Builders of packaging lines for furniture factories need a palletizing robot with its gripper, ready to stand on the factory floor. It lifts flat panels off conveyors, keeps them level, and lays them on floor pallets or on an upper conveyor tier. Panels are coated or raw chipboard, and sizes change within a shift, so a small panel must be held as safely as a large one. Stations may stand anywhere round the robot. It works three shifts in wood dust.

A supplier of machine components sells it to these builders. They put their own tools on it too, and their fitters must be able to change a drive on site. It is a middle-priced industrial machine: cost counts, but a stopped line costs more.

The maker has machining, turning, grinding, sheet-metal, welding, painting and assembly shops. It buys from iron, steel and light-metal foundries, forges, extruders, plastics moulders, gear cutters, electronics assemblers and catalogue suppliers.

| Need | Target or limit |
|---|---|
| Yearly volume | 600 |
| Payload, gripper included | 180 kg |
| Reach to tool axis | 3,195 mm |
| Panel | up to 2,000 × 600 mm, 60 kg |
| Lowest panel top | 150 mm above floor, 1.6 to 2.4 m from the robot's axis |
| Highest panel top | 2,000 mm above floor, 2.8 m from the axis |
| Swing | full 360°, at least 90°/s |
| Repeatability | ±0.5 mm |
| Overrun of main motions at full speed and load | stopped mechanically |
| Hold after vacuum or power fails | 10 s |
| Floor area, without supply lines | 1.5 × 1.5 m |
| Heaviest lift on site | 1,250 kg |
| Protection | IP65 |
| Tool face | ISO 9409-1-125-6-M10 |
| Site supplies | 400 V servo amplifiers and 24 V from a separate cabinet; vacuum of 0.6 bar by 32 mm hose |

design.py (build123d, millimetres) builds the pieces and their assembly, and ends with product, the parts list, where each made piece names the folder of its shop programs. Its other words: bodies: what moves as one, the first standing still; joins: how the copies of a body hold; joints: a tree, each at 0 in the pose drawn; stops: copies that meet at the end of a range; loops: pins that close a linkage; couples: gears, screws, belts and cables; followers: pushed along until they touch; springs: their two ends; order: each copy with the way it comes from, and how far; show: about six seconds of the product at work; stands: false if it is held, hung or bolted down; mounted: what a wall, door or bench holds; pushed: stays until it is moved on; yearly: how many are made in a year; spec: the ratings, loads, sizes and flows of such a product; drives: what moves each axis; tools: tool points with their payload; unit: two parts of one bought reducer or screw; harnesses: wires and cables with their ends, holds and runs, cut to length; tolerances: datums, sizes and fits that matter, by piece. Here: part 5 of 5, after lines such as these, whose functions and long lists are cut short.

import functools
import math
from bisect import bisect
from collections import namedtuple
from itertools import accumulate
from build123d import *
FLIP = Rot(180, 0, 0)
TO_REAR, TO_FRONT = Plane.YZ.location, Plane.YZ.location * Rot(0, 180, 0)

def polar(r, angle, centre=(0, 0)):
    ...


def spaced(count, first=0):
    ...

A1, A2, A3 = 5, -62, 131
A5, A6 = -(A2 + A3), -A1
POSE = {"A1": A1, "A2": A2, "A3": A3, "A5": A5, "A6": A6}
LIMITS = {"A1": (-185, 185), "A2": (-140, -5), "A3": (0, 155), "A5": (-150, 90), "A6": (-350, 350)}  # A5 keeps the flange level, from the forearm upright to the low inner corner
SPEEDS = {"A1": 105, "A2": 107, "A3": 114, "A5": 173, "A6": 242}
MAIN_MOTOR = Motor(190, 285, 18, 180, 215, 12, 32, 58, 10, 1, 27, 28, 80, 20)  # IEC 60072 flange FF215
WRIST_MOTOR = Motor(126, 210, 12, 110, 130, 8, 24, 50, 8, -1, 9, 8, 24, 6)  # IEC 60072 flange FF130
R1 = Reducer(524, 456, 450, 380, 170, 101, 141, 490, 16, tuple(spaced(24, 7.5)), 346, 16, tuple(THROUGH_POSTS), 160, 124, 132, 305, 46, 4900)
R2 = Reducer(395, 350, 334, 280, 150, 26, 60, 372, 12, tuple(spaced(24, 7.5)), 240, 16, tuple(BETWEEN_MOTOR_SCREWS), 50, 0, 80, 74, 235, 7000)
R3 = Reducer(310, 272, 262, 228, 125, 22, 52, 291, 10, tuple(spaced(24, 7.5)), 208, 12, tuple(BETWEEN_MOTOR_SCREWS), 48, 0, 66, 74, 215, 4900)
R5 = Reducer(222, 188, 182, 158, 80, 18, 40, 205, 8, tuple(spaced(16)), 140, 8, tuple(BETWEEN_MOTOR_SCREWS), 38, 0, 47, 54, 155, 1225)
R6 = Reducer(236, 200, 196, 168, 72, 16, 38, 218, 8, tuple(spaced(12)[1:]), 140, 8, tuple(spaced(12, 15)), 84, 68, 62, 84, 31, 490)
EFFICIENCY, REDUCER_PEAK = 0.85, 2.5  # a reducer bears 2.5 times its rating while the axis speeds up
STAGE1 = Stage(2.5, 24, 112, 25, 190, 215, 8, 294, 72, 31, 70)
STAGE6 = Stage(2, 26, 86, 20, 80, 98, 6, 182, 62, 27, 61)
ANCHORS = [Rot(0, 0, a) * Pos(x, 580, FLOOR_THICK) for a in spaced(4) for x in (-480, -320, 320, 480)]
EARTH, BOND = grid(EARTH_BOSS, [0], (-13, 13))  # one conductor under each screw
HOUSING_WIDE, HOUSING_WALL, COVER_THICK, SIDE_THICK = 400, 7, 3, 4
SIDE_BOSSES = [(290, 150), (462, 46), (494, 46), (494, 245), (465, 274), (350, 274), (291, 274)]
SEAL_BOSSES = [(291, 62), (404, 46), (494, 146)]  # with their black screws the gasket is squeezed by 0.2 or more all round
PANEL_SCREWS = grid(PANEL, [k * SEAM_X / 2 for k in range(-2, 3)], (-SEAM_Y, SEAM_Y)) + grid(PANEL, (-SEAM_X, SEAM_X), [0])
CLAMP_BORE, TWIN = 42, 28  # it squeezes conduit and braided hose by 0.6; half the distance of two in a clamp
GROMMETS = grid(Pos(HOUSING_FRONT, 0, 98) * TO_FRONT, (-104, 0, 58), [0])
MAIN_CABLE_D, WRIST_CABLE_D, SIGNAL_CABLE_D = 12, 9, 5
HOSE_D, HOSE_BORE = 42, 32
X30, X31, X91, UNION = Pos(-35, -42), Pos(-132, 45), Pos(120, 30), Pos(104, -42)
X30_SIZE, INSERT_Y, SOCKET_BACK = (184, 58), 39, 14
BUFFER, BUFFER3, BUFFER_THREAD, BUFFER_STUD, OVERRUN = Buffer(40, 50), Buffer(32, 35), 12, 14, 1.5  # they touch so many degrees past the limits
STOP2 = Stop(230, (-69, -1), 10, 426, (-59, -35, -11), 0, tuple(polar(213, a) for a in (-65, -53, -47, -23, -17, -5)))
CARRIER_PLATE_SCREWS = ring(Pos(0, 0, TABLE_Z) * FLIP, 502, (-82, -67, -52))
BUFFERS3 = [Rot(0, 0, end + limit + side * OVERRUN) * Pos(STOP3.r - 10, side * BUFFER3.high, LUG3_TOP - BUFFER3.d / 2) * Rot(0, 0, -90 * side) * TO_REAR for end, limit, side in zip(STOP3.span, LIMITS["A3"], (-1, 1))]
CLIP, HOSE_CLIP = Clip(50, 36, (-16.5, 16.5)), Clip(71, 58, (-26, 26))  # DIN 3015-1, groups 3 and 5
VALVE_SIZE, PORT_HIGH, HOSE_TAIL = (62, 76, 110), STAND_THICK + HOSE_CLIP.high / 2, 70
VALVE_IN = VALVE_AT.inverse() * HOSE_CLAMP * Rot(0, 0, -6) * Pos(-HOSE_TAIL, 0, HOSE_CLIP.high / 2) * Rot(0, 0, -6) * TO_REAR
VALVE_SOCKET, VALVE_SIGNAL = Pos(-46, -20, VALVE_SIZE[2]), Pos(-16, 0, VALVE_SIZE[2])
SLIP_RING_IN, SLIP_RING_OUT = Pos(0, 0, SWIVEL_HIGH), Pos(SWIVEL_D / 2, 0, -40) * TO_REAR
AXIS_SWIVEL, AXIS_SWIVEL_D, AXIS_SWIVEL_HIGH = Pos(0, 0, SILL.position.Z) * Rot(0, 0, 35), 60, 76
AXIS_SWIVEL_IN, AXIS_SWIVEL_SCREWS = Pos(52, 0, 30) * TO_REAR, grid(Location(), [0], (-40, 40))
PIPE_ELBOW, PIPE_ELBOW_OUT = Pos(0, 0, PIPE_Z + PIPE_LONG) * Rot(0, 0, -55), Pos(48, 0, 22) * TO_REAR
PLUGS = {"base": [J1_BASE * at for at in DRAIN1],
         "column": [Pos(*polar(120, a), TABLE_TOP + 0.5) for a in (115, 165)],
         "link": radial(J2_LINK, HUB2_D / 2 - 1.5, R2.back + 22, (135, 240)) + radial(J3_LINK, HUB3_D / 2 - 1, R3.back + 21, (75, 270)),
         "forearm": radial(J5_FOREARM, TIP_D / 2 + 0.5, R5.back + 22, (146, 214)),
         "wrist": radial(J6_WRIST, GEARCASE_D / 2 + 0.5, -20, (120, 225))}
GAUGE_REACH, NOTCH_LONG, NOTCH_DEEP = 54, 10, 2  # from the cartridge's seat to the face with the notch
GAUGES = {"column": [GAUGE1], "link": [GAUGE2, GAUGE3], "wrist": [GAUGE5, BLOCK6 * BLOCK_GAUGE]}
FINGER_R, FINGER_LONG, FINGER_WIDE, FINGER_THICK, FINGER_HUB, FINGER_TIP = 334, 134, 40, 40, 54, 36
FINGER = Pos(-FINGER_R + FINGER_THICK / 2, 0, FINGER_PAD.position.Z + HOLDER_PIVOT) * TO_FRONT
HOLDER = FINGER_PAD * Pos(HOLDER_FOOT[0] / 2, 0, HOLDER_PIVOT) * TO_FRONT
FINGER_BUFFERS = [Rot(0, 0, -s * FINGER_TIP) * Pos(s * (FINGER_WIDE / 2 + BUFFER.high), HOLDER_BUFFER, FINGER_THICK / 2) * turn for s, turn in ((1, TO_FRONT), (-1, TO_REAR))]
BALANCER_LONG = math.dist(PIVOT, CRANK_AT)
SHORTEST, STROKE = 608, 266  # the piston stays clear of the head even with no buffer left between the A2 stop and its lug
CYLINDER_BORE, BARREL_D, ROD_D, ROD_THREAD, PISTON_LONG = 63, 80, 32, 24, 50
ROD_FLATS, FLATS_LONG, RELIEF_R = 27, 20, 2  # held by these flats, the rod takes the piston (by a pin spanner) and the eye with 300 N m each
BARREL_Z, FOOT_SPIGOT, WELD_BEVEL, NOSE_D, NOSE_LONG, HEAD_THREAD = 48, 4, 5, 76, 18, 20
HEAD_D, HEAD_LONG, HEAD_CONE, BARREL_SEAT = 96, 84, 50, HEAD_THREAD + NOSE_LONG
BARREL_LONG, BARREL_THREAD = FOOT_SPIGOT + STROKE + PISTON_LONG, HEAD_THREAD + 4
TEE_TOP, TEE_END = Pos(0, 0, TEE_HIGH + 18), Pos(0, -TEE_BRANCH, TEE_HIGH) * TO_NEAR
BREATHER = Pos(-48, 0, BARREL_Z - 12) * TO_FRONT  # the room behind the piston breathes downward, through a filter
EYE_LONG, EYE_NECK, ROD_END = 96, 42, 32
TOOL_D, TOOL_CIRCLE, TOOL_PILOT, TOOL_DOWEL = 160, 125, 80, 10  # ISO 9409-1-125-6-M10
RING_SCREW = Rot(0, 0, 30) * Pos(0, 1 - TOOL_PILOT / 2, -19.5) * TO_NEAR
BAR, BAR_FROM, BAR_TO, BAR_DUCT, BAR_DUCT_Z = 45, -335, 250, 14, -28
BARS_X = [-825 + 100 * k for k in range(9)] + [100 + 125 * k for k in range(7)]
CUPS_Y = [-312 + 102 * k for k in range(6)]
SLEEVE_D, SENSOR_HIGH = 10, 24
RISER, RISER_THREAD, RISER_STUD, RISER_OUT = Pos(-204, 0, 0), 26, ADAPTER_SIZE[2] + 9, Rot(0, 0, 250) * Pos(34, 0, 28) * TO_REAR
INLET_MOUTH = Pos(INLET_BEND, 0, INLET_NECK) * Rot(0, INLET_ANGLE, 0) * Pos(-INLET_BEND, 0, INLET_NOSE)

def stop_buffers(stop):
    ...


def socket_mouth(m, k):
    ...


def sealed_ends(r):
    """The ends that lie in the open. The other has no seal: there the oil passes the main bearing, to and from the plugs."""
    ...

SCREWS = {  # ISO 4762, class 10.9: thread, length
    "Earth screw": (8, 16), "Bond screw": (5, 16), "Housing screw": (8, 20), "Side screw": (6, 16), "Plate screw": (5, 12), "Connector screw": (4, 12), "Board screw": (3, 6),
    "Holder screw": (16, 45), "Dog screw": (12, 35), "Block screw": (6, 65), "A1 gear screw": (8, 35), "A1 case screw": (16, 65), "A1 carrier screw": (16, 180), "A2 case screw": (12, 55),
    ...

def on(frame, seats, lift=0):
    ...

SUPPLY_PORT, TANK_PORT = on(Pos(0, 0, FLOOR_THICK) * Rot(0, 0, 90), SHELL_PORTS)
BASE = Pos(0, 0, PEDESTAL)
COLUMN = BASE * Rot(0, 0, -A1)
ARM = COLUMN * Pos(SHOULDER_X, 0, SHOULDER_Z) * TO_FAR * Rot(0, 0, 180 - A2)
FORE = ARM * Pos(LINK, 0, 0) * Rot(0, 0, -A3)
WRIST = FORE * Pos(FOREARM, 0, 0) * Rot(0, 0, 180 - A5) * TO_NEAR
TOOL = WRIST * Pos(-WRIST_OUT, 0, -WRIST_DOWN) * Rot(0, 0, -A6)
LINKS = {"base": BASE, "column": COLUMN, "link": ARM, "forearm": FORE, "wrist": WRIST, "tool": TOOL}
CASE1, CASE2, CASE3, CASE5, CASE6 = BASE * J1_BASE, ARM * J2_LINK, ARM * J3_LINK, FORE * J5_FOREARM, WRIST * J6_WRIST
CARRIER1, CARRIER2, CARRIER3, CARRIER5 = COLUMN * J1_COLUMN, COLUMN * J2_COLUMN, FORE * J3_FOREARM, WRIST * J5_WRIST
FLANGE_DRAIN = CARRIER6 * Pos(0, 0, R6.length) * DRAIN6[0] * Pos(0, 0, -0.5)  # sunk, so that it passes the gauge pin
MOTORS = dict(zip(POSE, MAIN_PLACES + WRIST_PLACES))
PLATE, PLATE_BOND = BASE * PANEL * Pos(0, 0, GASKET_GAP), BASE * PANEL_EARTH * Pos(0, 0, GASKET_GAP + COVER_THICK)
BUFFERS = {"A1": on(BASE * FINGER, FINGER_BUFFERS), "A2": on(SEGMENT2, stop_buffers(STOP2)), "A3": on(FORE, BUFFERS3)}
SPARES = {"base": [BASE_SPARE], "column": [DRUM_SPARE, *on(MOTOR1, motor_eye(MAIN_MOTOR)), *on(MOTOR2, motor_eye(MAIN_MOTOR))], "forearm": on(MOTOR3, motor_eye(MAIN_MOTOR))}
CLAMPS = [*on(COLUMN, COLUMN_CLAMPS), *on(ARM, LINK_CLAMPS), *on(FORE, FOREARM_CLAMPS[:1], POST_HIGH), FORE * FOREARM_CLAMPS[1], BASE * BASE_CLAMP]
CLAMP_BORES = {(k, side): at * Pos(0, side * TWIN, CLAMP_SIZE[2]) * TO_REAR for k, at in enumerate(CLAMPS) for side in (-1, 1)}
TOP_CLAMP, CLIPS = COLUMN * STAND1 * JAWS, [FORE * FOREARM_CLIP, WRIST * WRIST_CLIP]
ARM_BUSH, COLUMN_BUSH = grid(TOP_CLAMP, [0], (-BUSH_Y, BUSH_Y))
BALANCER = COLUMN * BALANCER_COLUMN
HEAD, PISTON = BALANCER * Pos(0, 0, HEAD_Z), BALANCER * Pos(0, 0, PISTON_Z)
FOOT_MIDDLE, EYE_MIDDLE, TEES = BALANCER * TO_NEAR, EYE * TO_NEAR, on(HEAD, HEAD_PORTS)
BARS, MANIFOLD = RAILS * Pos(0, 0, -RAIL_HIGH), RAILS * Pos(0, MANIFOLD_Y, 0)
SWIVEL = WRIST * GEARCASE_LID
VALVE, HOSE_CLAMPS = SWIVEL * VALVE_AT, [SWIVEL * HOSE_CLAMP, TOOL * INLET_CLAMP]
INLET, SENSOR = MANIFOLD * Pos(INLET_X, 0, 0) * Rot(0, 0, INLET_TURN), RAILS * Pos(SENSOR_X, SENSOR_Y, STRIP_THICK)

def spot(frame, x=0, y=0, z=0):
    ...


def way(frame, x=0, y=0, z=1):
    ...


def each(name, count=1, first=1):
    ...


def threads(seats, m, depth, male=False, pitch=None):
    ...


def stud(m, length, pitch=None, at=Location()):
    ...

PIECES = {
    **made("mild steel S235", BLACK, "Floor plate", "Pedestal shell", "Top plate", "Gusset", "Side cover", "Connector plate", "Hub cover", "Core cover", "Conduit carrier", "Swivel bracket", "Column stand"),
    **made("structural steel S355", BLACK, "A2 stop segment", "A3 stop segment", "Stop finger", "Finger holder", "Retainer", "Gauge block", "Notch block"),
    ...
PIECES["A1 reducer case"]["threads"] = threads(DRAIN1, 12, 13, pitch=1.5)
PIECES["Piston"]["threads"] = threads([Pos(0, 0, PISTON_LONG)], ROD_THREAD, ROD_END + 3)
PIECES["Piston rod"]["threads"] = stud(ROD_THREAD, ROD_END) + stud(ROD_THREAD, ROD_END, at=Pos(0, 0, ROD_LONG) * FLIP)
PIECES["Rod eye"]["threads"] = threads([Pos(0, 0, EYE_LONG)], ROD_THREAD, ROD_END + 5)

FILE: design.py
PIECES["Barrel"]["threads"] = stud(BARREL_D, BARREL_THREAD, at=Pos(0, 0, BARREL_LONG - NOSE_LONG))
PIECES["Balancer head"]["threads"] = threads([FLIP], BARREL_D, HEAD_THREAD)
for name in BUFFERS:
    PIECES[f"{name} buffer"]["threads"] = stud(BUFFER_THREAD, BUFFER_STUD)
for name, holes in (("Finger holder", on(HOLDER.inverse() * FINGER, FINGER_BUFFERS)), ("A2 stop segment", stop_buffers(STOP2)), ("Forearm", BUFFERS3)):
    PIECES[name]["threads"] = threads(holes, BUFFER_THREAD, BUFFER_STUD + 3)
PIECES["A1 buffer"]["folder"] = PIECES["A2 buffer"]["folder"]


# ---------------------------------------------------------------- order of assembly, and the body that each copy moves with
# A reducer's discs and crankshafts ride with its carrier, and a motor's brake and resolver with its housing
BODIES = {"base": []}
UP, DOWN, REAR, FRONT, FAR, NEAR = [0, 0, 1], [0, 0, -1], [1, 0, 0], [-1, 0, 0], way(ARM), way(ARM, z=-1)
STAGES = {"A1": STAGE1, "A6": STAGE6}
REDUCERS = dict(zip(POSE, (R1, R2, R3, R5, R6)))
OUT, BACK, TO_CAP, AHEAD = way(BALANCER), way(BALANCER, z=-1), way(TOP_CLAMP * TO_FRONT), way(WRIST * TO_FRONT)


def put(body, copies, side=None, travel=60):
    """One step: these copies join this body, coming from that side."""
    copies = [copies] if isinstance(copies, str) else copies
    BODIES.setdefault(body, []).extend(c for c in copies if c[0] != "@")
    return {"put": copies, **({"from": side, "travel": travel} if side else {})}


def screwed(body, name, count, side, first=1, deep=0):
    return put(body, each(name, count, first), side, SCREWS[name][1] + 20 + deep)


def together(*steps):
    return {**steps[0], "put": [c for step in steps for c in step["put"]]}


def group(name, steps, side, travel):
    return [{"group": name, "steps": steps}, put("base", "@" + name, side, travel)]


def reducer_steps(axis, case, carrier, side, travel):
    hollow = axis in STAGES
    unit = together(put(case, each(f"{axis} reducer case") + each(f"{axis} main bearing", 2) + each(f"{axis} oil seal", len(sealed_ends(REDUCERS[axis])))),
                    put(carrier, each(f"{axis} carrier") + each(f"{axis} cycloid disc", 2) + each(f"{axis} crankshaft", 3) + each(f"{axis} input bearing", hollow)),
                    *([put(f"{axis} gear", each(f"{axis} input gear"))] if hollow else []))
    steps = [unit, put(case, each(f"{axis} pilot ring"), [-v for v in side], 120)]
    if hollow:
        steps += [put(f"{axis} gear", each(f"{axis} centre gear"), UP), screwed(f"{axis} gear", f"{axis} gear screw", 6, UP)]
    return group(f"{axis} reducer", steps, side, travel)


MOTOR_COPIES = {"A1": ("Main", 1), "A2": ("Main", 2), "A3": ("Main", 3), "A5": ("Wrist", 1), "A6": ("Wrist", 2)}


def motor_part(axis, part):
    return "{0} {2}-{1}".format(*MOTOR_COPIES[axis], part)


def motor_gear(axis):
    return f"{axis} {'pinion' if axis in STAGES else 'input gear'}-1"


def motor_steps(axis, body, side):
    kind, k = MOTOR_COPIES[axis]
    fixed = [motor_part(axis, part) for part in ("motor", "stator", "brake", "resolver")] + each(f"{kind} rotor bearing", 2, 2 * k - 1)
    unit = together(put(body, fixed), put(f"{axis} rotor", motor_part(axis, "rotor")))
    gear = [put(f"{axis} rotor", copy, [-v for v in side], 130) for copy in (motor_gear(axis), motor_part(axis, "shaft screw"))]
    return [put(body, f"{kind} motor ring-{k}", side), *group(f"{axis} motor", [unit, *gear], side, 300), screwed(body, f"{kind} motor screw", 4, side, 4 * k - 3)]


def clamp_steps(k, body, fastener, *inserts):
    lower, upper = each("Clamp half", 2, 2 * k + 1)
    return [*(put(body, part, way(CLAMPS[k]), 25) for part in (lower, *inserts, upper, f"Clamp plate-{k + 1}")), put(body, fastener, way(CLAMPS[k]), 170 if k == 4 else 75)]


def buffer_steps(body, axis):
    return [put(body, f"{axis} buffer-{k}", way(at), 20) for k, at in enumerate(BUFFERS[axis], 1)]


def side_cover_steps(k, side):
    return [*({**put("base", f"Side {part}-{k + 1}"), "path": [[2 * v for v in side], [240, 0, 0]]} for part in ("gasket", "cover")),
            *(screwed("base", name, len(bosses), side, k * len(bosses) + 1) for name, bosses in (("Side screw", SIDE_BOSSES), ("Seal screw", SEAL_BOSSES)))]


def bearing_steps(name, housing, pin):
    return [together(put(housing, f"{name} bearing outer-1", NEAR, 80), put(pin, f"{name} bearing inner-1")), put(housing, f"{name} circlip-1", NEAR)]


def radial_steps(name, table):
    seats = [(link, at) for link, seats in table.items() for at in on(LINKS[link], seats)]
    return [put(link, f"{name}-{k}", way(at), GAUGE_REACH) for k, (link, at) in enumerate(seats, 1)]


# The robot is built, wired and tested on its own sole, under which nothing stands out
ROBOT_ORDER = [
    put("base", "Base-1"), *reducer_steps("A1", "base", "column", UP, 100), screwed("base", "A1 case screw", 24, UP),
    put("base", each("Stop dowel", 4), UP), put("base", "Finger holder-1", UP), screwed("base", "Holder screw", 2, UP), *buffer_steps("base", "A1"),
    put("finger", "Stop finger-1", FRONT), put("base", "Wave washer-1", FRONT), put("base", "Finger pivot-1", FRONT, 90),
    put("base", each("Gauge dowel", 2), UP), put("base", "Notch block-1", UP), screwed("base", "Block screw", 2, UP, deep=40),
    *group("housing", [put("base", "Connector housing-1"), put("base", ["Hose grommet-1", "Arm grommet-1", "Column grommet-1"], REAR, 30)], UP, 260),
    *({**put("base", [f"Housing screw-{k}", f"Housing screw-{k + 1}"]), "path": [[0, 0, 130], [0, side * 320, 0]]} for k, side in ((1, -1), (3, 1))),
    *group("column", [
        put("column", "Column-1"), put("column", "A1 face ring-1", DOWN),
        *group("carrier", [put("column", "Conduit carrier-1"), *clamp_steps(1, "column", "Clamp screw-2")], DOWN, 80), *clamp_steps(0, "column", "Clamp screw-1", "Conduit end-1"),
        screwed("column", "Conduit carrier screw", len(CARRIER_PLATE_SCREWS), DOWN), put("column", "Stop dog-1", DOWN), screwed("column", "Dog screw", 2, DOWN, deep=30),
        put("column", "Column stand-1", UP), screwed("column", "Stand screw", 2, UP), put("column", "Pipe saddle-1", UP), screwed("column", "Saddle screw", 2, way(TOP_CLAMP * TO_REAR))], UP, 100),
    screwed("column", "A1 carrier screw", 15, DOWN),
    *group("cable tube", [put("column", "A1 cable tube-1"), put("column", "Lower tube ring-1", UP, 240), put("column", "Upper tube ring-1", UP), put("column", "Tube liner-1", UP, 260)], DOWN, 430), screwed("column", "Tube screw", 4, DOWN),
    *group("standpipe", [
        put("base", "Swivel bracket-1"), together(put("base", "A1 swivel body-1", UP), put("column", "A1 swivel socket-1")), screwed("base", "Swivel screw", 2, UP), put("column", "Standpipe-1", UP),
        *clamp_steps(6, "base", "Clamp screw-6", "Column cable insert-1", "Arm cable insert-1")], DOWN, 730), screwed("base", "Sill screw", 2, DOWN),
    put("column", ["Column cable bush-1", "Arm cable bush-1"], TO_CAP, 20), put("column", "Saddle cap-1", TO_CAP, 25), screwed("column", "Jaw screw", 2, TO_CAP), put("column", "Pipe elbow-1", UP),
    *motor_steps("A1", "column", UP),
    put("column", "A2 face ring-1", FAR),
    *group("link arm", [
        put("link", "Link arm-1"), *reducer_steps("A2", "link", "column", NEAR, 130), screwed("link", "A2 case screw", 24, NEAR),
        put("link", each("Stop dowel", 8, 5), NEAR), put("link", ["A2 stop segment-1", "A3 stop segment-1"], NEAR), screwed("link", "A2 stop screw", 3, NEAR), screwed("link", "A3 stop screw", 2, NEAR),
        *buffer_steps("link", "A2")], FAR, 100),
    screwed("column", "A2 carrier screw", 16, NEAR), *motor_steps("A2", "column", NEAR),
    *reducer_steps("A3", "link", "forearm", NEAR, 120), screwed("link", "A3 case screw", 24, NEAR), put("forearm", each("Shear pin", 2), NEAR),
    *group("forearm", [put("forearm", "Forearm-1"), put("forearm", "A3 face ring-1", FAR), *buffer_steps("forearm", "A3")], NEAR, 200),
    put("forearm", each("A3 washer", 16), NEAR, 100), screwed("forearm", "A3 carrier screw", 16, NEAR, deep=70), *motor_steps("A3", "forearm", NEAR),
    *reducer_steps("A5", "forearm", "wrist", NEAR, 80), screwed("forearm", "A5 case screw", 16, NEAR), put("wrist", each("Wrist pin", 2), NEAR),
    *group("wrist", [
        put("wrist", "Swing frame-1"), put("wrist", "A5 face ring-1", FAR), *reducer_steps("A6", "wrist", "tool", DOWN, 100), screwed("wrist", "A6 case screw", 11, DOWN),
        *group("flange", [put("tool", "Tool flange-1"), put("tool", "Drain plug-1", way(FLANGE_DRAIN)), put("tool", "A6 face ring-1", UP), put("tool", "A6 hose tube-1", UP), put("tool", "Tool pin-1", DOWN)], DOWN, 170), screwed("tool", "A6 carrier screw", 12, DOWN),
        put("wrist", "Tube seal-1", UP), *motor_steps("A6", "wrist", UP),
        put("wrist", "Wrist clip-1", way(CLIPS[1])), screwed("wrist", "Clip screw", 2, way(CLIPS[1]), 3), put("wrist", each("Gauge dowel", 2, 3), DOWN), put("wrist", "Gauge block-1", DOWN), screwed("wrist", "Block screw", 2, DOWN, 3),
        put("wrist", "Hose bracket-1", UP), screwed("wrist", "Bracket screw", 2, UP), put("wrist", "Hose clamp-1", UP), screwed("wrist", "Hose clamp screw", 2, UP)], NEAR, 100),
    put("wrist", each("A5 washer", 16), NEAR), screwed("wrist", "A5 carrier screw", 16, NEAR), *motor_steps("A5", "wrist", NEAR),
    put("link", each("Hub cover", 2) + each("Core cover"), FAR), screwed("link", "Cover screw", 16, FAR), put("forearm", each("Core cover", 2, 2), FAR), screwed("forearm", "Cover screw", 8, FAR, 17),
    *radial_steps("Oil plug", PLUGS), *radial_steps("Gauge cartridge", GAUGES), *radial_steps("Blanking plug", SPARES), put("column", each("Lifting plug", 2), UP),
    put("column", "Column pin-1", FAR), put("link", "Crank pin-1", FAR),
    *group("balancer", [
        put("cylinder", "Balancer foot-1"), put("cylinder", "Barrel-1", OUT), put("cylinder", "Breather-1", way(BALANCER * BREATHER)), *bearing_steps("Foot", "cylinder", "column"), put("cylinder", "Barrel ring-1", OUT),
        *group("piston", [put("rod", "Piston-1"), put("rod", "Piston seal-1", BACK), put("rod", "Piston wiper-1", BACK), put("rod", "Piston rod-1", OUT)], OUT, 300),
        *group("head", [put("cylinder", "Balancer head-1"), put("cylinder", "Rod seal-1", BACK), put("cylinder", "Rod guide-1", OUT)], OUT, 320),
        *(put("cylinder", f"{name}-{k}", way(at * port), 30) for name, port in (("Tee", TEE_TOP), ("Accumulator", TEE_END)) for k, at in enumerate(TEES, 1)),
        put("cylinder", "Pressure gauge-1", way(TEES[0])), put("cylinder", "Filling valve-1", way(TEES[1])), put("cylinder", "Bellows-1", OUT, 220),
        put("rod", "Rod eye-1", OUT), *bearing_steps("Eye", "rod", "link")], FAR, 130),
    put("column", "Retainer-1", FAR), screwed("column", "Column pin screw", 1, FAR), put("link", "Retainer-2", FAR), screwed("link", "Crank pin screw", 1, FAR),
    *clamp_steps(2, "link", "Clamp screw-3"), *clamp_steps(3, "link", "Clamp screw-4"), put("forearm", "Clamp post-1", FAR),
    *clamp_steps(4, "forearm", "Post screw-1", "Conduit end-2"), *clamp_steps(5, "forearm", "Clamp screw-5", "Wrist cable insert-1"),
    put("forearm", "Cable clip-1", NEAR), screwed("forearm", "Clip screw", 2, NEAR),
    put("base", "Plate gasket-1", REAR),
    *group("connector plate", [
        put("base", "Connector plate-1"), put("base", each("Standoff", 6), REAR), put("base", "Resolver board-1", FRONT), screwed("base", "Board screw", 6, FRONT),
        put("base", ["Motor connector-1", "Data socket-1", "Tool socket-1", "Vacuum union-1"], REAR), screwed("base", "Connector screw", 4, REAR),
        put("base", ["Data socket nut-1", "Tool socket nut-1", "Vacuum union nut-1", *each("Connector nut", 4)], FRONT)], REAR, 60),
    screwed("base", "Plate screw", len(PANEL_SCREWS), REAR), put("base", "Bond washer-1", REAR), screwed("base", "Bond screw", 1, REAR),
    *side_cover_steps(0, [0, -1, 0]), *side_cover_steps(1, [0, 1, 0]),
]
ORDER = [
    put("base", "Floor plate-1"), put("base", "Pedestal shell-1", UP), put("base", each("Gusset", 8), UP, 800), put("base", "Top plate-1", UP),
    put("base", "Supply union-1", way(SUPPLY_PORT)), put("base", "Tank union-1", way(TANK_PORT)),
    put("base", each("Anchor bolt", len(ANCHORS)), UP), put("base", ["Round pin-1", "Sword pin-1"], UP),
    *group("robot", ROBOT_ORDER, UP, 40),
    *({**put("base", each(name, 2, 2 * k + 1)), "path": [[0, 0, 90], [*polar(400, 90 + a), 0]]} for k, a in enumerate(spaced(4)) for name in ("Base washer", "Base bolt")),
    put("base", each("Earth washer", 2), UP), screwed("base", "Earth screw", 2, UP),
    *group("adapter", [put("tool", "Adapter plate-1"), put("tool", "Centring ring-1", UP)], DOWN, 40), screwed("tool", "Tool screw", 6, DOWN),
    together(put("wrist", "Swivel head-1", UP, 240), put("tool", "Swivel stem-1")), put("tool", "Set screw-1", way(TOOL * RING_SCREW), 40), screwed("wrist", "Swivel screw", 2, UP, 3),
    put("wrist", "Valve pipe-1", AHEAD), put("wrist", "Vacuum valve-1", AHEAD), screwed("wrist", "Valve screw", 2, AHEAD),
    put("tool", "Gripper pipe-1", FRONT), put("tool", "Pipe socket-1", FRONT), put("tool", "Bulkhead elbow-1", UP, 30),
    *group("gripper", [
        put("tool", "Manifold-1"), put("tool", "Duct plug-1", FRONT), put("tool", "Duct plug-2", REAR), put("tool", each("Duct sleeve", 16), DOWN), put("tool", each("Cross bar", 16), DOWN),
        put("tool", each("Rail", 2), UP), screwed("tool", "Bar screw", 32, UP, deep=10), put("tool", each("Slot nut", 4), REAR, 1200), put("tool", each("Strip nut", 2), REAR, 260),
        put("tool", "End plate-1", FRONT), screwed("tool", "End screw", 3, FRONT), put("tool", "End plate-2", REAR), screwed("tool", "End screw", 3, REAR, 4),
        put("tool", each("Bar cap", 16), [0, -1, 0]), put("tool", each("Bar cap", 16, 17), [0, 1, 0]), put("tool", each("Suction cup", len(BARS_X) * len(CUPS_Y)), DOWN),
        put("tool", "Sensor strip-1", UP), screwed("tool", "Strip screw", 2, UP), put("tool", "Panel sensor-1", UP)], DOWN, 100),
    screwed("tool", "Adapter screw", 20, UP),
    {**put("tool", "Inlet bracket-1"), "path": [[0, 0, 15], [-150, 0, 0]]}, screwed("tool", "Stay screw", 2, UP), put("tool", "Inlet clamp-1", FRONT), put("tool", "Inlet elbow-1", UP), screwed("tool", "Hose clamp screw", 2, FRONT, 3),
]

# Welds are MIG fillets; that of the balancer's barrel fills its bevel. Pinions and input gears go on their keyed shafts at 150 C, on the bench, and leave the joint with their motor.
# The balancer's pins go in cold from liquid nitrogen.
# Its head and barrel are a numbered pair. The bare head is drawn up to its shoulder first, and a jig that takes it by its ports sets the foot to them within 5 degrees.
# The foot is tacked there; then the head comes off, the weld is finished, and the seals go in.
# Screws are drawn up by torque; set screw, pivot, the screws of shafts, pins and gauge blocks and both ends of the piston rod get thread locker.
# Standpipe and feed pipes are bonded and sealed in their sockets with retaining compound.
# Each motor's gear is heated to 150 C, slid on by hand and drawn home by its screw, so the motor's bearings take no force.
# Finger holder and stop segments are screwed on, and their dowel holes reamed through both pieces.
PINNED = {"Stop dowel": [("Base-1", "Finger holder-1")] * 4 + [("Link arm-1", "A2 stop segment-1")] * 6 + [("Link arm-1", "A3 stop segment-1")] * 2,
          "Gauge dowel": [("Base-1", "Notch block-1")] * 2 + [("Swing frame-1", "Gauge block-1")] * 2,
          "Shear pin": [("A3 carrier-1", "Forearm-1")] * 2, "Wrist pin": [("A5 carrier-1", "Swing frame-1")] * 2}

JOINS = [
    ["Pedestal shell-1", "Floor plate-1", "weld"], ["Top plate-1", "Pedestal shell-1", "weld"],
    *([gusset, other, "weld"] for gusset in each("Gusset", 8) for other in ("Floor plate-1", "Pedestal shell-1")),
    *([pin, "Top plate-1", "press"] for pin in ("Round pin-1", "Sword pin-1")),
    *([post, "Connector plate-1", "press"] for post in each("Standoff", 6)),
    *([motor_part(axis, "rotor"), motor_gear(axis), "press"] for axis in POSE),
    ["A6 hose tube-1", "Tool flange-1", "press"], ["Tool pin-1", "Tool flange-1", "press"], ["Tube seal-1", "Swing frame-1", "press"], ["Centring ring-1", "Adapter plate-1", "press"],
    *([f"{name}-{k}", part, "press"] for name, pairs in PINNED.items() for k, parts in enumerate(pairs, 1) for part in parts),
    ["Tube liner-1", "A1 cable tube-1", "press"], ["Standpipe-1", "A1 swivel socket-1", "glue"], ["Pipe elbow-1", "Standpipe-1", "glue"], *([jaw, "Standpipe-1", "clamp"] for jaw in ("Pipe saddle-1", "Saddle cap-1")),
    ["Barrel-1", "Balancer foot-1", "weld"], ["Inlet clamp-1", "Inlet elbow-1", "clamp"],
    *([pipe, socket, "glue"] for pipe, sockets in (("Valve pipe-1", ("Swivel head-1", "Vacuum valve-1")), ("Gripper pipe-1", ("Swivel stem-1", "Pipe socket-1"))) for socket in sockets),
    ["Clamp half-1", "Conduit end-1", "clamp"], ["Clamp half-9", "Conduit end-2", "clamp"],
    ["Foot bearing outer-1", "Balancer foot-1", "press"], ["Eye bearing outer-1", "Rod eye-1", "press"], ["Column pin-1", "Column-1", "press"], ["Crank pin-1", "Link arm-1", "press"],
    ["Rod seal-1", "Balancer head-1", "press"], ["Rod guide-1", "Balancer head-1", "press"],
    *([copy, "Manifold-1", "press"] for copy in each("Duct sleeve", 16) + each("Duct plug", 2)),
    *([cap, bar, "press"] for cap, bar in zip(each("Bar cap", 32), 2 * each("Cross bar", 16))),
]

# ---------------------------------------------------------------- joints and drives
CHAIN = {"A1": ("base", "column", BASE, DOWN), "A2": ("column", "link", ARM, NEAR), "A3": ("link", "forearm", FORE, NEAR), "A5": ("forearm", "wrist", WRIST, NEAR), "A6": ("wrist", "tool", TOOL, DOWN)}
MOTOR_BODY = {"A1": "column", "A2": "column", "A3": "forearm", "A5": "wrist", "A6": "wrist"}


def torques(axis):
    """What the motor gives through the gearing, as far as the reducer bears it."""
    r, m = REDUCERS[axis], MAIN_MOTOR if MOTOR_COPIES[axis][0] == "Main" else WRIST_MOTOR
    gain = r.ratio * EFFICIENCY * (STAGES[axis].wheel / STAGES[axis].pinion if axis in STAGES else 1)
    return {"rated": int(min(m.rated * gain, r.rated)), "peak": int(min(m.peak * gain, REDUCER_PEAK * r.rated))}


def hinge(name, parent, child, frame, axis=None, **more):
    return {"name": name, "type": "hinge", "on": parent, "moves": child, "at": spot(frame), "axis": axis or way(frame), **more}


def reach(a1, a2, a3, a6, seconds):
    return {"move": {"A1": a1 - A1, "A2": a2 - A2, "A3": a3 - A3, "A5": -(a2 + a3) - A5, "A6": a6 - A6}, "seconds": seconds}


# ---------------------------------------------------------------- wiring
# The cabinet, which holds the amplifiers, fuses, brake outputs and stop circuit, is left out; a stop cuts the amplifiers and lets the brakes fall in.
# 400 V from one amplifier an axis, by the motor connector: A1 to A3 20 A (57 A peak) on 4 mm2, A5 and A6 6 A (18 A peak) on 1.5 mm2.
# 24 V from the brake outputs, in the same cables: 1.2 A a brake.
# 24 V 0.3 A by the data socket and a 1 A fuse to the resolver board, which excites the five resolvers and reads them and the winding sensors.
# 24 V 0.4 A by the tool socket to the vacuum valve, which passes it on through the slip ring to the panel sensor.
# Through A1 the motors are fed by loose cores in a braided screen. Those of the arm's motors are the stripped ends of their cables, whose jackets begin above the stand.
# The motors' screens are clamped all round in the motor connector and in their M23 plugs; the resolver cables' end on pin 9 at the board.
POWER_CORES, BRAKE_MM2 = {"U": "black", "V": "brown", "PE": "green-yellow", "BRAKE_P": "red", "BRAKE_N": "blue", "W": "grey"}, 0.5
SIGNAL_COLOURS = ("white", "brown", "green", "yellow", "grey", "pink", "blue", "red", "black")
SENSOR_COLOURS = ("brown", "white", "blue", "black", "grey")
CONDUIT = "conduit 32"


def plug(copy, kind, frame, **more):
    return {"on": copy, "by": kind, "at": spot(frame), "out": way(frame), "row": way(frame, 1, 0, 0), **more}


def led(frame, *points):
    return [spot(frame, *p) for p in points]


def hold(copy, frame):
    return {"by": copy, "at": spot(frame), "along": way(frame)}


def clamp(k, side):
    return hold(f"Clamp half-{2 * k + 1}", CLAMP_BORES[k, side])


def clip(copy, at, size=CLIP):
    return hold(copy, at * Pos(0, 0, size.high / 2) * TO_REAR)


def grommet(name):
    return hold(f"{name} grommet-1", BASE * GROMMETS[("Hose", "Arm", "Column").index(name)] * Pos(0, 0, -8))


def signal_cable(kind, d, start, end, pins, colours, amps):
    """pins: the net on each pin, alike at both ends."""
    return {"kind": kind, "d": d, "from": start, "to": end, "cores": [[net, str(k), str(k), colours[k - 1], amps] for k, net in pins.items()]}


def resolver_nets(axis):
    """From pin 1 on: four pairs, and the drain wire of their screen."""
    return f"{axis}_EXC_P", f"{axis}_EXC_N", f"{axis}_SIN_P", f"{axis}_SIN_N", f"{axis}_COS_P", f"{axis}_COS_N", f"{axis}_TEMP", "GND", "GND"


def motor_harness(name, axes, side, bush, rise, holds, runs, stripped=False):
    """Power and resolver cables of these motors, from one insert of the motor connector and from the board; rise: their length and way through A1."""
    ends, wires, cables = {"X30": plug("Motor connector-1", f"heavy-duty {6 * len(axes)}", PLATE * X30 * Pos(side * INSERT_Y, 0) * FLIP, amps=40, fitted_in_place=True)}, [], []
    for n, axis in enumerate(axes):
        m, mm2, d = (MAIN_MOTOR, 4, MAIN_CABLE_D) if MOTOR_COPIES[axis][0] == "Main" else (WRIST_MOTOR, 1.5, WRIST_CABLE_D)
        for k, (use, kind) in enumerate((("power", "M23 6"), ("resolver", "M23 12"))):
            ends[f"{axis} {use}"] = plug(motor_part(axis, "motor"), kind, MOTORS[axis] * socket_mouth(m, k), keyed="length of the branch, and its tag")
            if axis == "A6":
                ends[f"{axis} {use}"]["exit"] = way(WRIST, k, 0, -1)  # angled plugs
        ends[f"{axis} input"] = {"board": "Resolver board-1", "ref": f"J{list(POSE).index(axis) + 1}", "keyed": "tag with the axis"}
        cores = [(f"{axis}_{net}", 6 * n + k, k, colour, *((BRAKE_MM2, 1.2) if "BRAKE" in net else (mm2, m.amps * (net != "PE")))) for k, (net, colour) in enumerate(POWER_CORES.items(), 1)]
        wires += [[net, f"X30.{pin}", f"jackets.{pin}" if stripped else f"{axis} power.{k}", f"{size} mm2 PTFE 600 V {colour}", amps] for net, pin, k, colour, size, amps in cores]
        if stripped:
            ends["jackets"] = {"by": "strip", "at": spot(bush, z=40), "along": UP, "body": "column"}
            cables.append({"kind": f"4x{mm2}+2x{BRAKE_MM2} PTFE screened robot cable 600 V", "d": d, "from": "jackets", "to": f"{axis} power",
                           "cores": [[net, str(pin), str(k), f"{colour} {size} mm2", amps] for net, pin, k, colour, size, amps in cores]})
        cables.append(signal_cable("9x0.1 screened torsion cable, four twisted pairs and drain wire", SIGNAL_CABLE_D, f"{axis} input", f"{axis} resolver", dict(enumerate(resolver_nets(axis), 1)), SIGNAL_COLOURS, 0.036))
    holds = {"grommet": grommet(name), "base clamp": hold(f"{name} cable insert-1", CLAMP_BORES[6, side]), "stand": hold(f"{name} cable bush-1", bush), **holds}
    leads = [["X30", 185, "grommet"], *([f"{axis} input", 260, "grommet"] for axis in axes), braided("grommet", 140, "base clamp"), braided("base clamp", *rise, "stand")]
    return {"name": name, "after": "Plate screw-1", "ends": ends, "holds": holds, "runs": leads + runs, "wires": wires, "cables": cables}


def braided(*via):
    return {"via": list(via), "cover": "braid"}


def dress(side, cover):
    """Conduit or hose, round the column and over A2 and A3: its clamps and its runs."""
    s = side * TWIN
    over_elbow = [(92 - s, -142, 310), (4 - s, 32 + s / 2, 360), (20 - 0.75 * s, 130 + 0.75 * s, 350), (77 - s / 2, 198 + s, 306), (156, 208 + s, 242)]
    runs = [["clamp 0", 845 - 2 * s, *led(COLUMN, (470, -40, 438 + s), (500 - s / 2, 85, 400 + s), (445 - s, 250, 386 + s / 2), (290, 360 - s, 378)), "clamp 1"],
            ["clamp 1", 1240 - s / 2, *led(COLUMN, (-200, 400 - s, 390), (-430 + s, 380 - s / 2, 560)), *led(ARM, (250, s - 30, 310)), "clamp 2"],
            ["clamp 2", 484, "clamp 3"],
            ["clamp 3", 935 + 2.5 * s, *led(FORE, *over_elbow), "clamp 4"]]
    return {f"clamp {k}": clamp(k, side) for k in range(6)}, [*({"via": via, "cover": cover} for via in runs), braided("clamp 4", 418 - s / 3, "clamp 5")]


def lead(name, start, via, end, cable, cover=None, **more):
    """A harness of one cable or hose."""
    run = ["start", *via, "end"]
    return {"name": name, "ends": {"start": start, "end": end}, "runs": [{"via": run, "cover": cover} if cover else run], "cables": [{**cable, "from": "start", "to": "end"}], **more}


ARM_HOLDS, ARM_RUNS = dress(-1, CONDUIT)  # the conduit ends at the forearm's first clamp, and the cables branch beyond it
HOSE_HOLDS, HOSE_RUNS = dress(1, "braid")
TOOL_PINS = {1: "TOOL_24V", 2: "VALVE", 3: "TOOL_0V", 4: "VACUUM_OK", 5: "PANEL_SEEN"}
SENSOR_PINS = {1: "TOOL_24V", 3: "TOOL_0V", 4: "PANEL_SEEN"}  # IEC 60947-5-2, on M8 and M12 alike
HOSE = {"kind": "grey wire-wound PU suction hose", "d": HOSE_D}  # such hose bends on 1.5 diameters
SENSOR_CABLE = signal_cable("3x0.25 sensor cable", 4.5, "start", "end", SENSOR_PINS, SENSOR_COLOURS, 0.05)
COLUMN_HARNESS = motor_harness("Column", ("A1", "A2"), -1, COLUMN_BUSH, [765, *led(BASE, (60, -56, 54), (-8, -46, 100)), *led(COLUMN, (-18, -27, 200), (-19, -24, 420))], {}, [
    *(braided("stand", 500 - up / 4, *led(COLUMN, (-15, -60, 735), (40, -85, 690), (140, -85, 630 + up / 2), (245, -105, 605 + up)), f"A1 {use}") for use, up in (("power", 0), ("resolver", 48))),
    *(braided("stand", 565 + out, *led(COLUMN, (-50, -36, 745), (-82, -25, 690), (-80, -44, 606), (-118, -74, 578), (-190, -126, 544), (-240, -200 - out, 520)), f"A2 {use}") for use, out in (("power", 0), ("resolver", 45)))])
ARM_HARNESS = motor_harness("Arm", ("A3", "A5", "A6"), 1, ARM_BUSH, [732, *led(BASE, (85, 0, 58), (44, 2, 120)), *led(COLUMN, (33, 8, 250), (28, 20, 420))], {
    **ARM_HOLDS, "clamp 5": hold("Wrist cable insert-1", CLAMP_BORES[5, -1]), "clip": clip("Cable clip-1", CLIPS[0]), "wrist clip": clip("Wrist clip-1", CLIPS[1])}, [
    braided("stand", 40, "jackets"), braided("jackets", 715, *led(COLUMN, (35, -20, 805), (65, -135, 770), (160, -195, 640), (270, -158, 540)), "clamp 0"), *ARM_RUNS,
    braided("clamp 4", 630, *led(FORE, (358, 34, 157), (361, -8, 119), (327, -27, 82), (275, -10, 66), (240, 55, 62), (238, 142, 50), (225, 182, -16)), "clip"),
    *(["clip", 355 + out * 2 / 3, *led(FORE, (160, -10, -120 - out / 3), (150, -100, -210 - out)), f"A3 {use}"] for use, out in (("power", 0), ("resolver", 45))),
    braided("clamp 5", 835, *led(WRIST, (125, 190, 220), (30, 245, 85), (-95, 255, -5), (-190, 175, -55)), "wrist clip"),
    *(["wrist clip", long, f"A6 {use}"] for use, long in (("power", 165), ("resolver", 200))),
    *(["wrist clip", long, *led(WRIST, (-180, -40, -45), (-170, -140, z)), f"A5 {use}"] for use, long, z in (("power", 365, 30), ("resolver", 395, 15))),
    ["X91", 260, "grommet"], {"via": ["wrist clip", 250, *led(WRIST, (-218, -20, 0)), "strap", 340, *led(WRIST, (-315, -45, 190), (-390, -30, 142), (-445, -22, 78)), "valve"], "cover": "spiral"}], stripped=True)
ARM_HARNESS["ends"] |= {"X91": plug("Tool socket-1", "M12 5", PLATE * X91 * Pos(0, 0, COVER_THICK - SOCKET_BACK) * FLIP), "valve": plug("Vacuum valve-1", "M12 5", VALVE * VALVE_SOCKET, after="Valve screw-1")}
ARM_HARNESS["holds"]["strap"] = {"by": "tape", "on": motor_part("A6", "motor"), "at": spot(WRIST, -258, -57.5, 122), "along": way(WRIST, -1, 0, 2)}  # a cable tie on a stick-on base
ARM_HARNESS["cables"].append(signal_cable("5x0.34 screened torsion cable", SIGNAL_CABLE_D, "X91", "valve", TOOL_PINS, SENSOR_COLOURS, 0.4))
HARNESSES = [
    COLUMN_HARNESS, ARM_HARNESS,
    lead("Base hose", plug("Vacuum union-1", "fitting", PLATE * UNION * Pos(0, 0, COVER_THICK - SOCKET_BACK) * FLIP), [208, "grommet", 274],
         plug("A1 swivel body-1", "fitting", BASE * AXIS_SWIVEL * AXIS_SWIVEL_IN), HOSE, holds={"grommet": grommet("Hose")}, after="Plate screw-1"),
    {"name": "Arm hose", "after": "Valve screw-1",
     "ends": {"start": plug("Pipe elbow-1", "fitting", COLUMN * PIPE_ELBOW * PIPE_ELBOW_OUT), "end": plug("Vacuum valve-1", "fitting", VALVE * VALVE_IN)},
     "holds": {**HOSE_HOLDS, "wrist clamp": clip("Hose clamp-1", HOSE_CLAMPS[0], HOSE_CLIP)},
     "runs": [braided("start", 490, *led(COLUMN, (120, -130, 710), (240, -150, 620)), "clamp 0"), *HOSE_RUNS,
              ["clamp 5", 950, *led(WRIST, (118, 160, 335), (82, 232, 200), (0, 302, 84), (-130, 320, 0), (-268, 260, -36)), "wrist clamp", HOSE_TAIL, "end"]],
     "cables": [{**HOSE, "from": "start", "to": "end"}]},
    lead("Gripper hose", plug("Bulkhead elbow-1", "fitting", TOOL * RISER * RISER_OUT),
         [900, *led(TOOL, (-262, -165, 40), (-360, -236, 50), (-480, -234, 75), (-543, -135, 120), (-538, -8, 162), (-455, 85, 152))], plug("Inlet elbow-1", "fitting", INLET * INLET_MOUTH), HOSE),
    lead("Valve lead", plug("Vacuum valve-1", "M8 3", VALVE * VALVE_SIGNAL, row=FAR, exit=way(WRIST, 1, 0, 0)), [155], plug("Swivel head-1", "M8 3", SWIVEL * SLIP_RING_IN, row=FAR, exit=AHEAD), SENSOR_CABLE),
    lead("Sensor lead", plug("Swivel stem-1", "M8 3", TOOL * SLIP_RING_OUT), [312, "strap", 320], plug("Panel sensor-1", "M12 4", SENSOR * Pos(0, 0, SENSOR_HIGH), row=[0, 1, 0], exit=FRONT), SENSOR_CABLE,
         holds={"strap": {"by": "tape", "on": "Cross bar-12", "at": spot(BARS, BARS_X[11] + 12, 0, 3), "along": REAR}}),  # a cable tie on a stick-on base
    lead("Tank hose", plug("Vacuum union-1", "fitting", PLATE * UNION * Pos(0, 0, COVER_THICK + 22)), [490, [614, 106, 891], [648, 111, 812], [612, 113, 733]], plug("Tank union-1", "fitting", TANK_PORT * Pos(0, 0, 22)), HOSE),
    lead("Blower hose", plug("Supply union-1", "fitting", SUPPLY_PORT * Pos(0, 0, 22)), [745, [600, 112, 417], [772, 118, 332], [858, 120, 150]], {"by": "open", "at": [860, 120, 10], "out": UP}, HOSE),
    {"name": "Earth lead", "ends": {"screw": {"on": "Base-1", "by": "ring M8", "at": spot(BASE * EARTH), "out": [0, -1, 0], "row": UP}, "site": {"by": "open", "at": [200, -740, 20], "out": [0, 1, 0]}},
     "runs": [["screw", 1120, [300, -515, 800], [280, -490, 500], [235, -480, 200], "site"]], "wires": [["PE", "screw.1", "site.1", "16 mm2 green-yellow"]]},
    {"name": "Bonding lead",
     "ends": {"screw": {"on": "Base-1", "by": "ring M8", "at": spot(BASE * BOND), "out": way(BASE, 3, -1, 0), "row": UP},
              "plate": {"on": "Connector plate-1", "by": "ring M5", "at": spot(PLATE_BOND), "out": [0, -1, 0], "row": REAR}},
     "runs": [["screw", 320, [470, -310, 880], "plate"]], "wires": [["PE", "screw.1", "plate.1", "6 mm2 green-yellow"]]},
    {"name": "Data lead", "after": "Plate screw-1",
     "ends": {"X31": plug("Data socket-1", "solder", PLATE * X31 * Pos(0, 0, COVER_THICK - SOCKET_BACK) * FLIP, pitch=3), "board": {"board": "Resolver board-1", "ref": "J6"}},
     "runs": [{"via": ["X31", 80, "board"], "cover": "twisted"}],
     "wires": [[net, f"X31.{k}", f"board.{k}", f"AWG22 {colour}", amps] for k, (net, colour, amps) in enumerate((("+24V", "red", 0.3), ("GND", "blue", 0.3), ("DATA_A", "green", 0.05), ("DATA_B", "yellow", 0.05)), 1)]},
]

product = {
    "name": "Five-axis palletizing robot, 180 kg, with pedestal and vacuum gripper",
    "yearly": 600,
    "pieces": PIECES,
    "bodies": BODIES,
    "joins": JOINS,
    "joints": [
        # The controller's limits; the buffers of A1, A2 and A3 lie just beyond them
        *(hinge(axis, *link, range=[limit - POSE[axis] for limit in LIMITS[axis]]) for axis, link in CHAIN.items()),
        *(hinge(f"{axis} rotor", MOTOR_BODY[axis], f"{axis} rotor", at) for axis, at in MOTORS.items()),
        hinge("A1 gear", "column", "A1 gear", CARRIER1), hinge("A6 gear", "wrist", "A6 gear", CASE6),
        hinge("balancer swing", "column", "cylinder", BALANCER, FAR),
        {"name": "balancer stroke", "type": "slide", "on": "cylinder", "moves": "rod", "at": spot(PISTON), "axis": OUT, "range": [SHORTEST - BALANCER_LONG, SHORTEST + STROKE - BALANCER_LONG]},
        hinge("stop finger", "base", "finger", BASE * FINGER, range=[-FINGER_TIP, FINGER_TIP], holds_by=["Wave washer-1", "Stop finger-1"]),
    ],
    "stops": [{"joint": "stop finger", "at": side * FINGER_TIP, "between": ["Stop finger-1", f"A1 buffer-{k}"]} for k, side in ((1, -1), (2, 1))],
    "followers": [{"joint": "stop finger", "between": ["Stop finger-1", "Stop dog-1"], "pushed": True}],
    "loops": [{"between": ["rod", "link"], "at": spot(BALANCER, z=BALANCER_LONG), "axis": FAR}],
    "couples": [
        *({"follows": f"{axis} {'gear' if r.hollow else 'rotor'}", "drive": axis, "ratio": -r.ratio if axis == "A2" else r.ratio, "between": [f"{axis} input gear-1", f"{axis} {'reducer case' if axis == 'A2' else 'crankshaft'}-1"], "unit": True} for axis, r in REDUCERS.items()),
        *({"follows": f"{axis} rotor", "drive": f"{axis} gear", "ratio": -stage.wheel / stage.pinion, "between": [f"{axis} pinion-1", f"{axis} centre gear-1"]} for axis, stage in STAGES.items()),
    ],
    "springs": [{"copy": "Bellows-1", "from": ["cylinder", spot(HEAD, z=HEAD_LONG)], "to": ["rod", spot(BALANCER, z=BALANCER_LONG - EYE_LONG - FLATS_LONG)]}],
    "drives": [{"joint": axis, "by": [motor_part(axis, "stator"), motor_part(axis, "rotor")], **torques(axis), "speed": SPEEDS[axis], "brake": True} for axis in POSE],
    "tools": [{"on": "Tool flange-1", "at": spot(TOOL), "payload_kg": 180}],  # the gripper counts toward it
    "harnesses": HARNESSES,
    "order": ORDER,
    "tolerances": {"together": [["Base", "Finger holder"], ["Link arm", "A2 stop segment"], ["Link arm", "A3 stop segment"]]},
    "show": [reach(A1, -82, 122, A6, 1), reach(100, -85, 95, -10, 1.4), reach(100, -32, 72, -100, 1.2), reach(100, -80, 92, -100, 1), reach(A1, -82, 122, A6, 1.4), reach(A1, A2, A3, A6, 1)],
    "stands": False,
    "mounted": ["Floor plate-1", *each("Anchor bolt", len(ANCHORS))],
    # The robot's 1,093 kg, and estimates of 770 kg for the pedestal and 58 kg for the gripper
    "spec": {"grams": 1921000, "volts": 400, "ip": 65, "mates": [["Tool flange-1", f"PCD {TOOL_CIRCLE}"]], "loads": [{"in": "Barrel-1", "bar": 250}],
             "flows": [{"of": "air", "bar": 0.6, "in": spot(BARS, BARS_X[0], CUPS_Y[0], -BAR - 21), "out": spot(INLET * INLET_MOUTH, z=-8), "bore": 2}]},
}
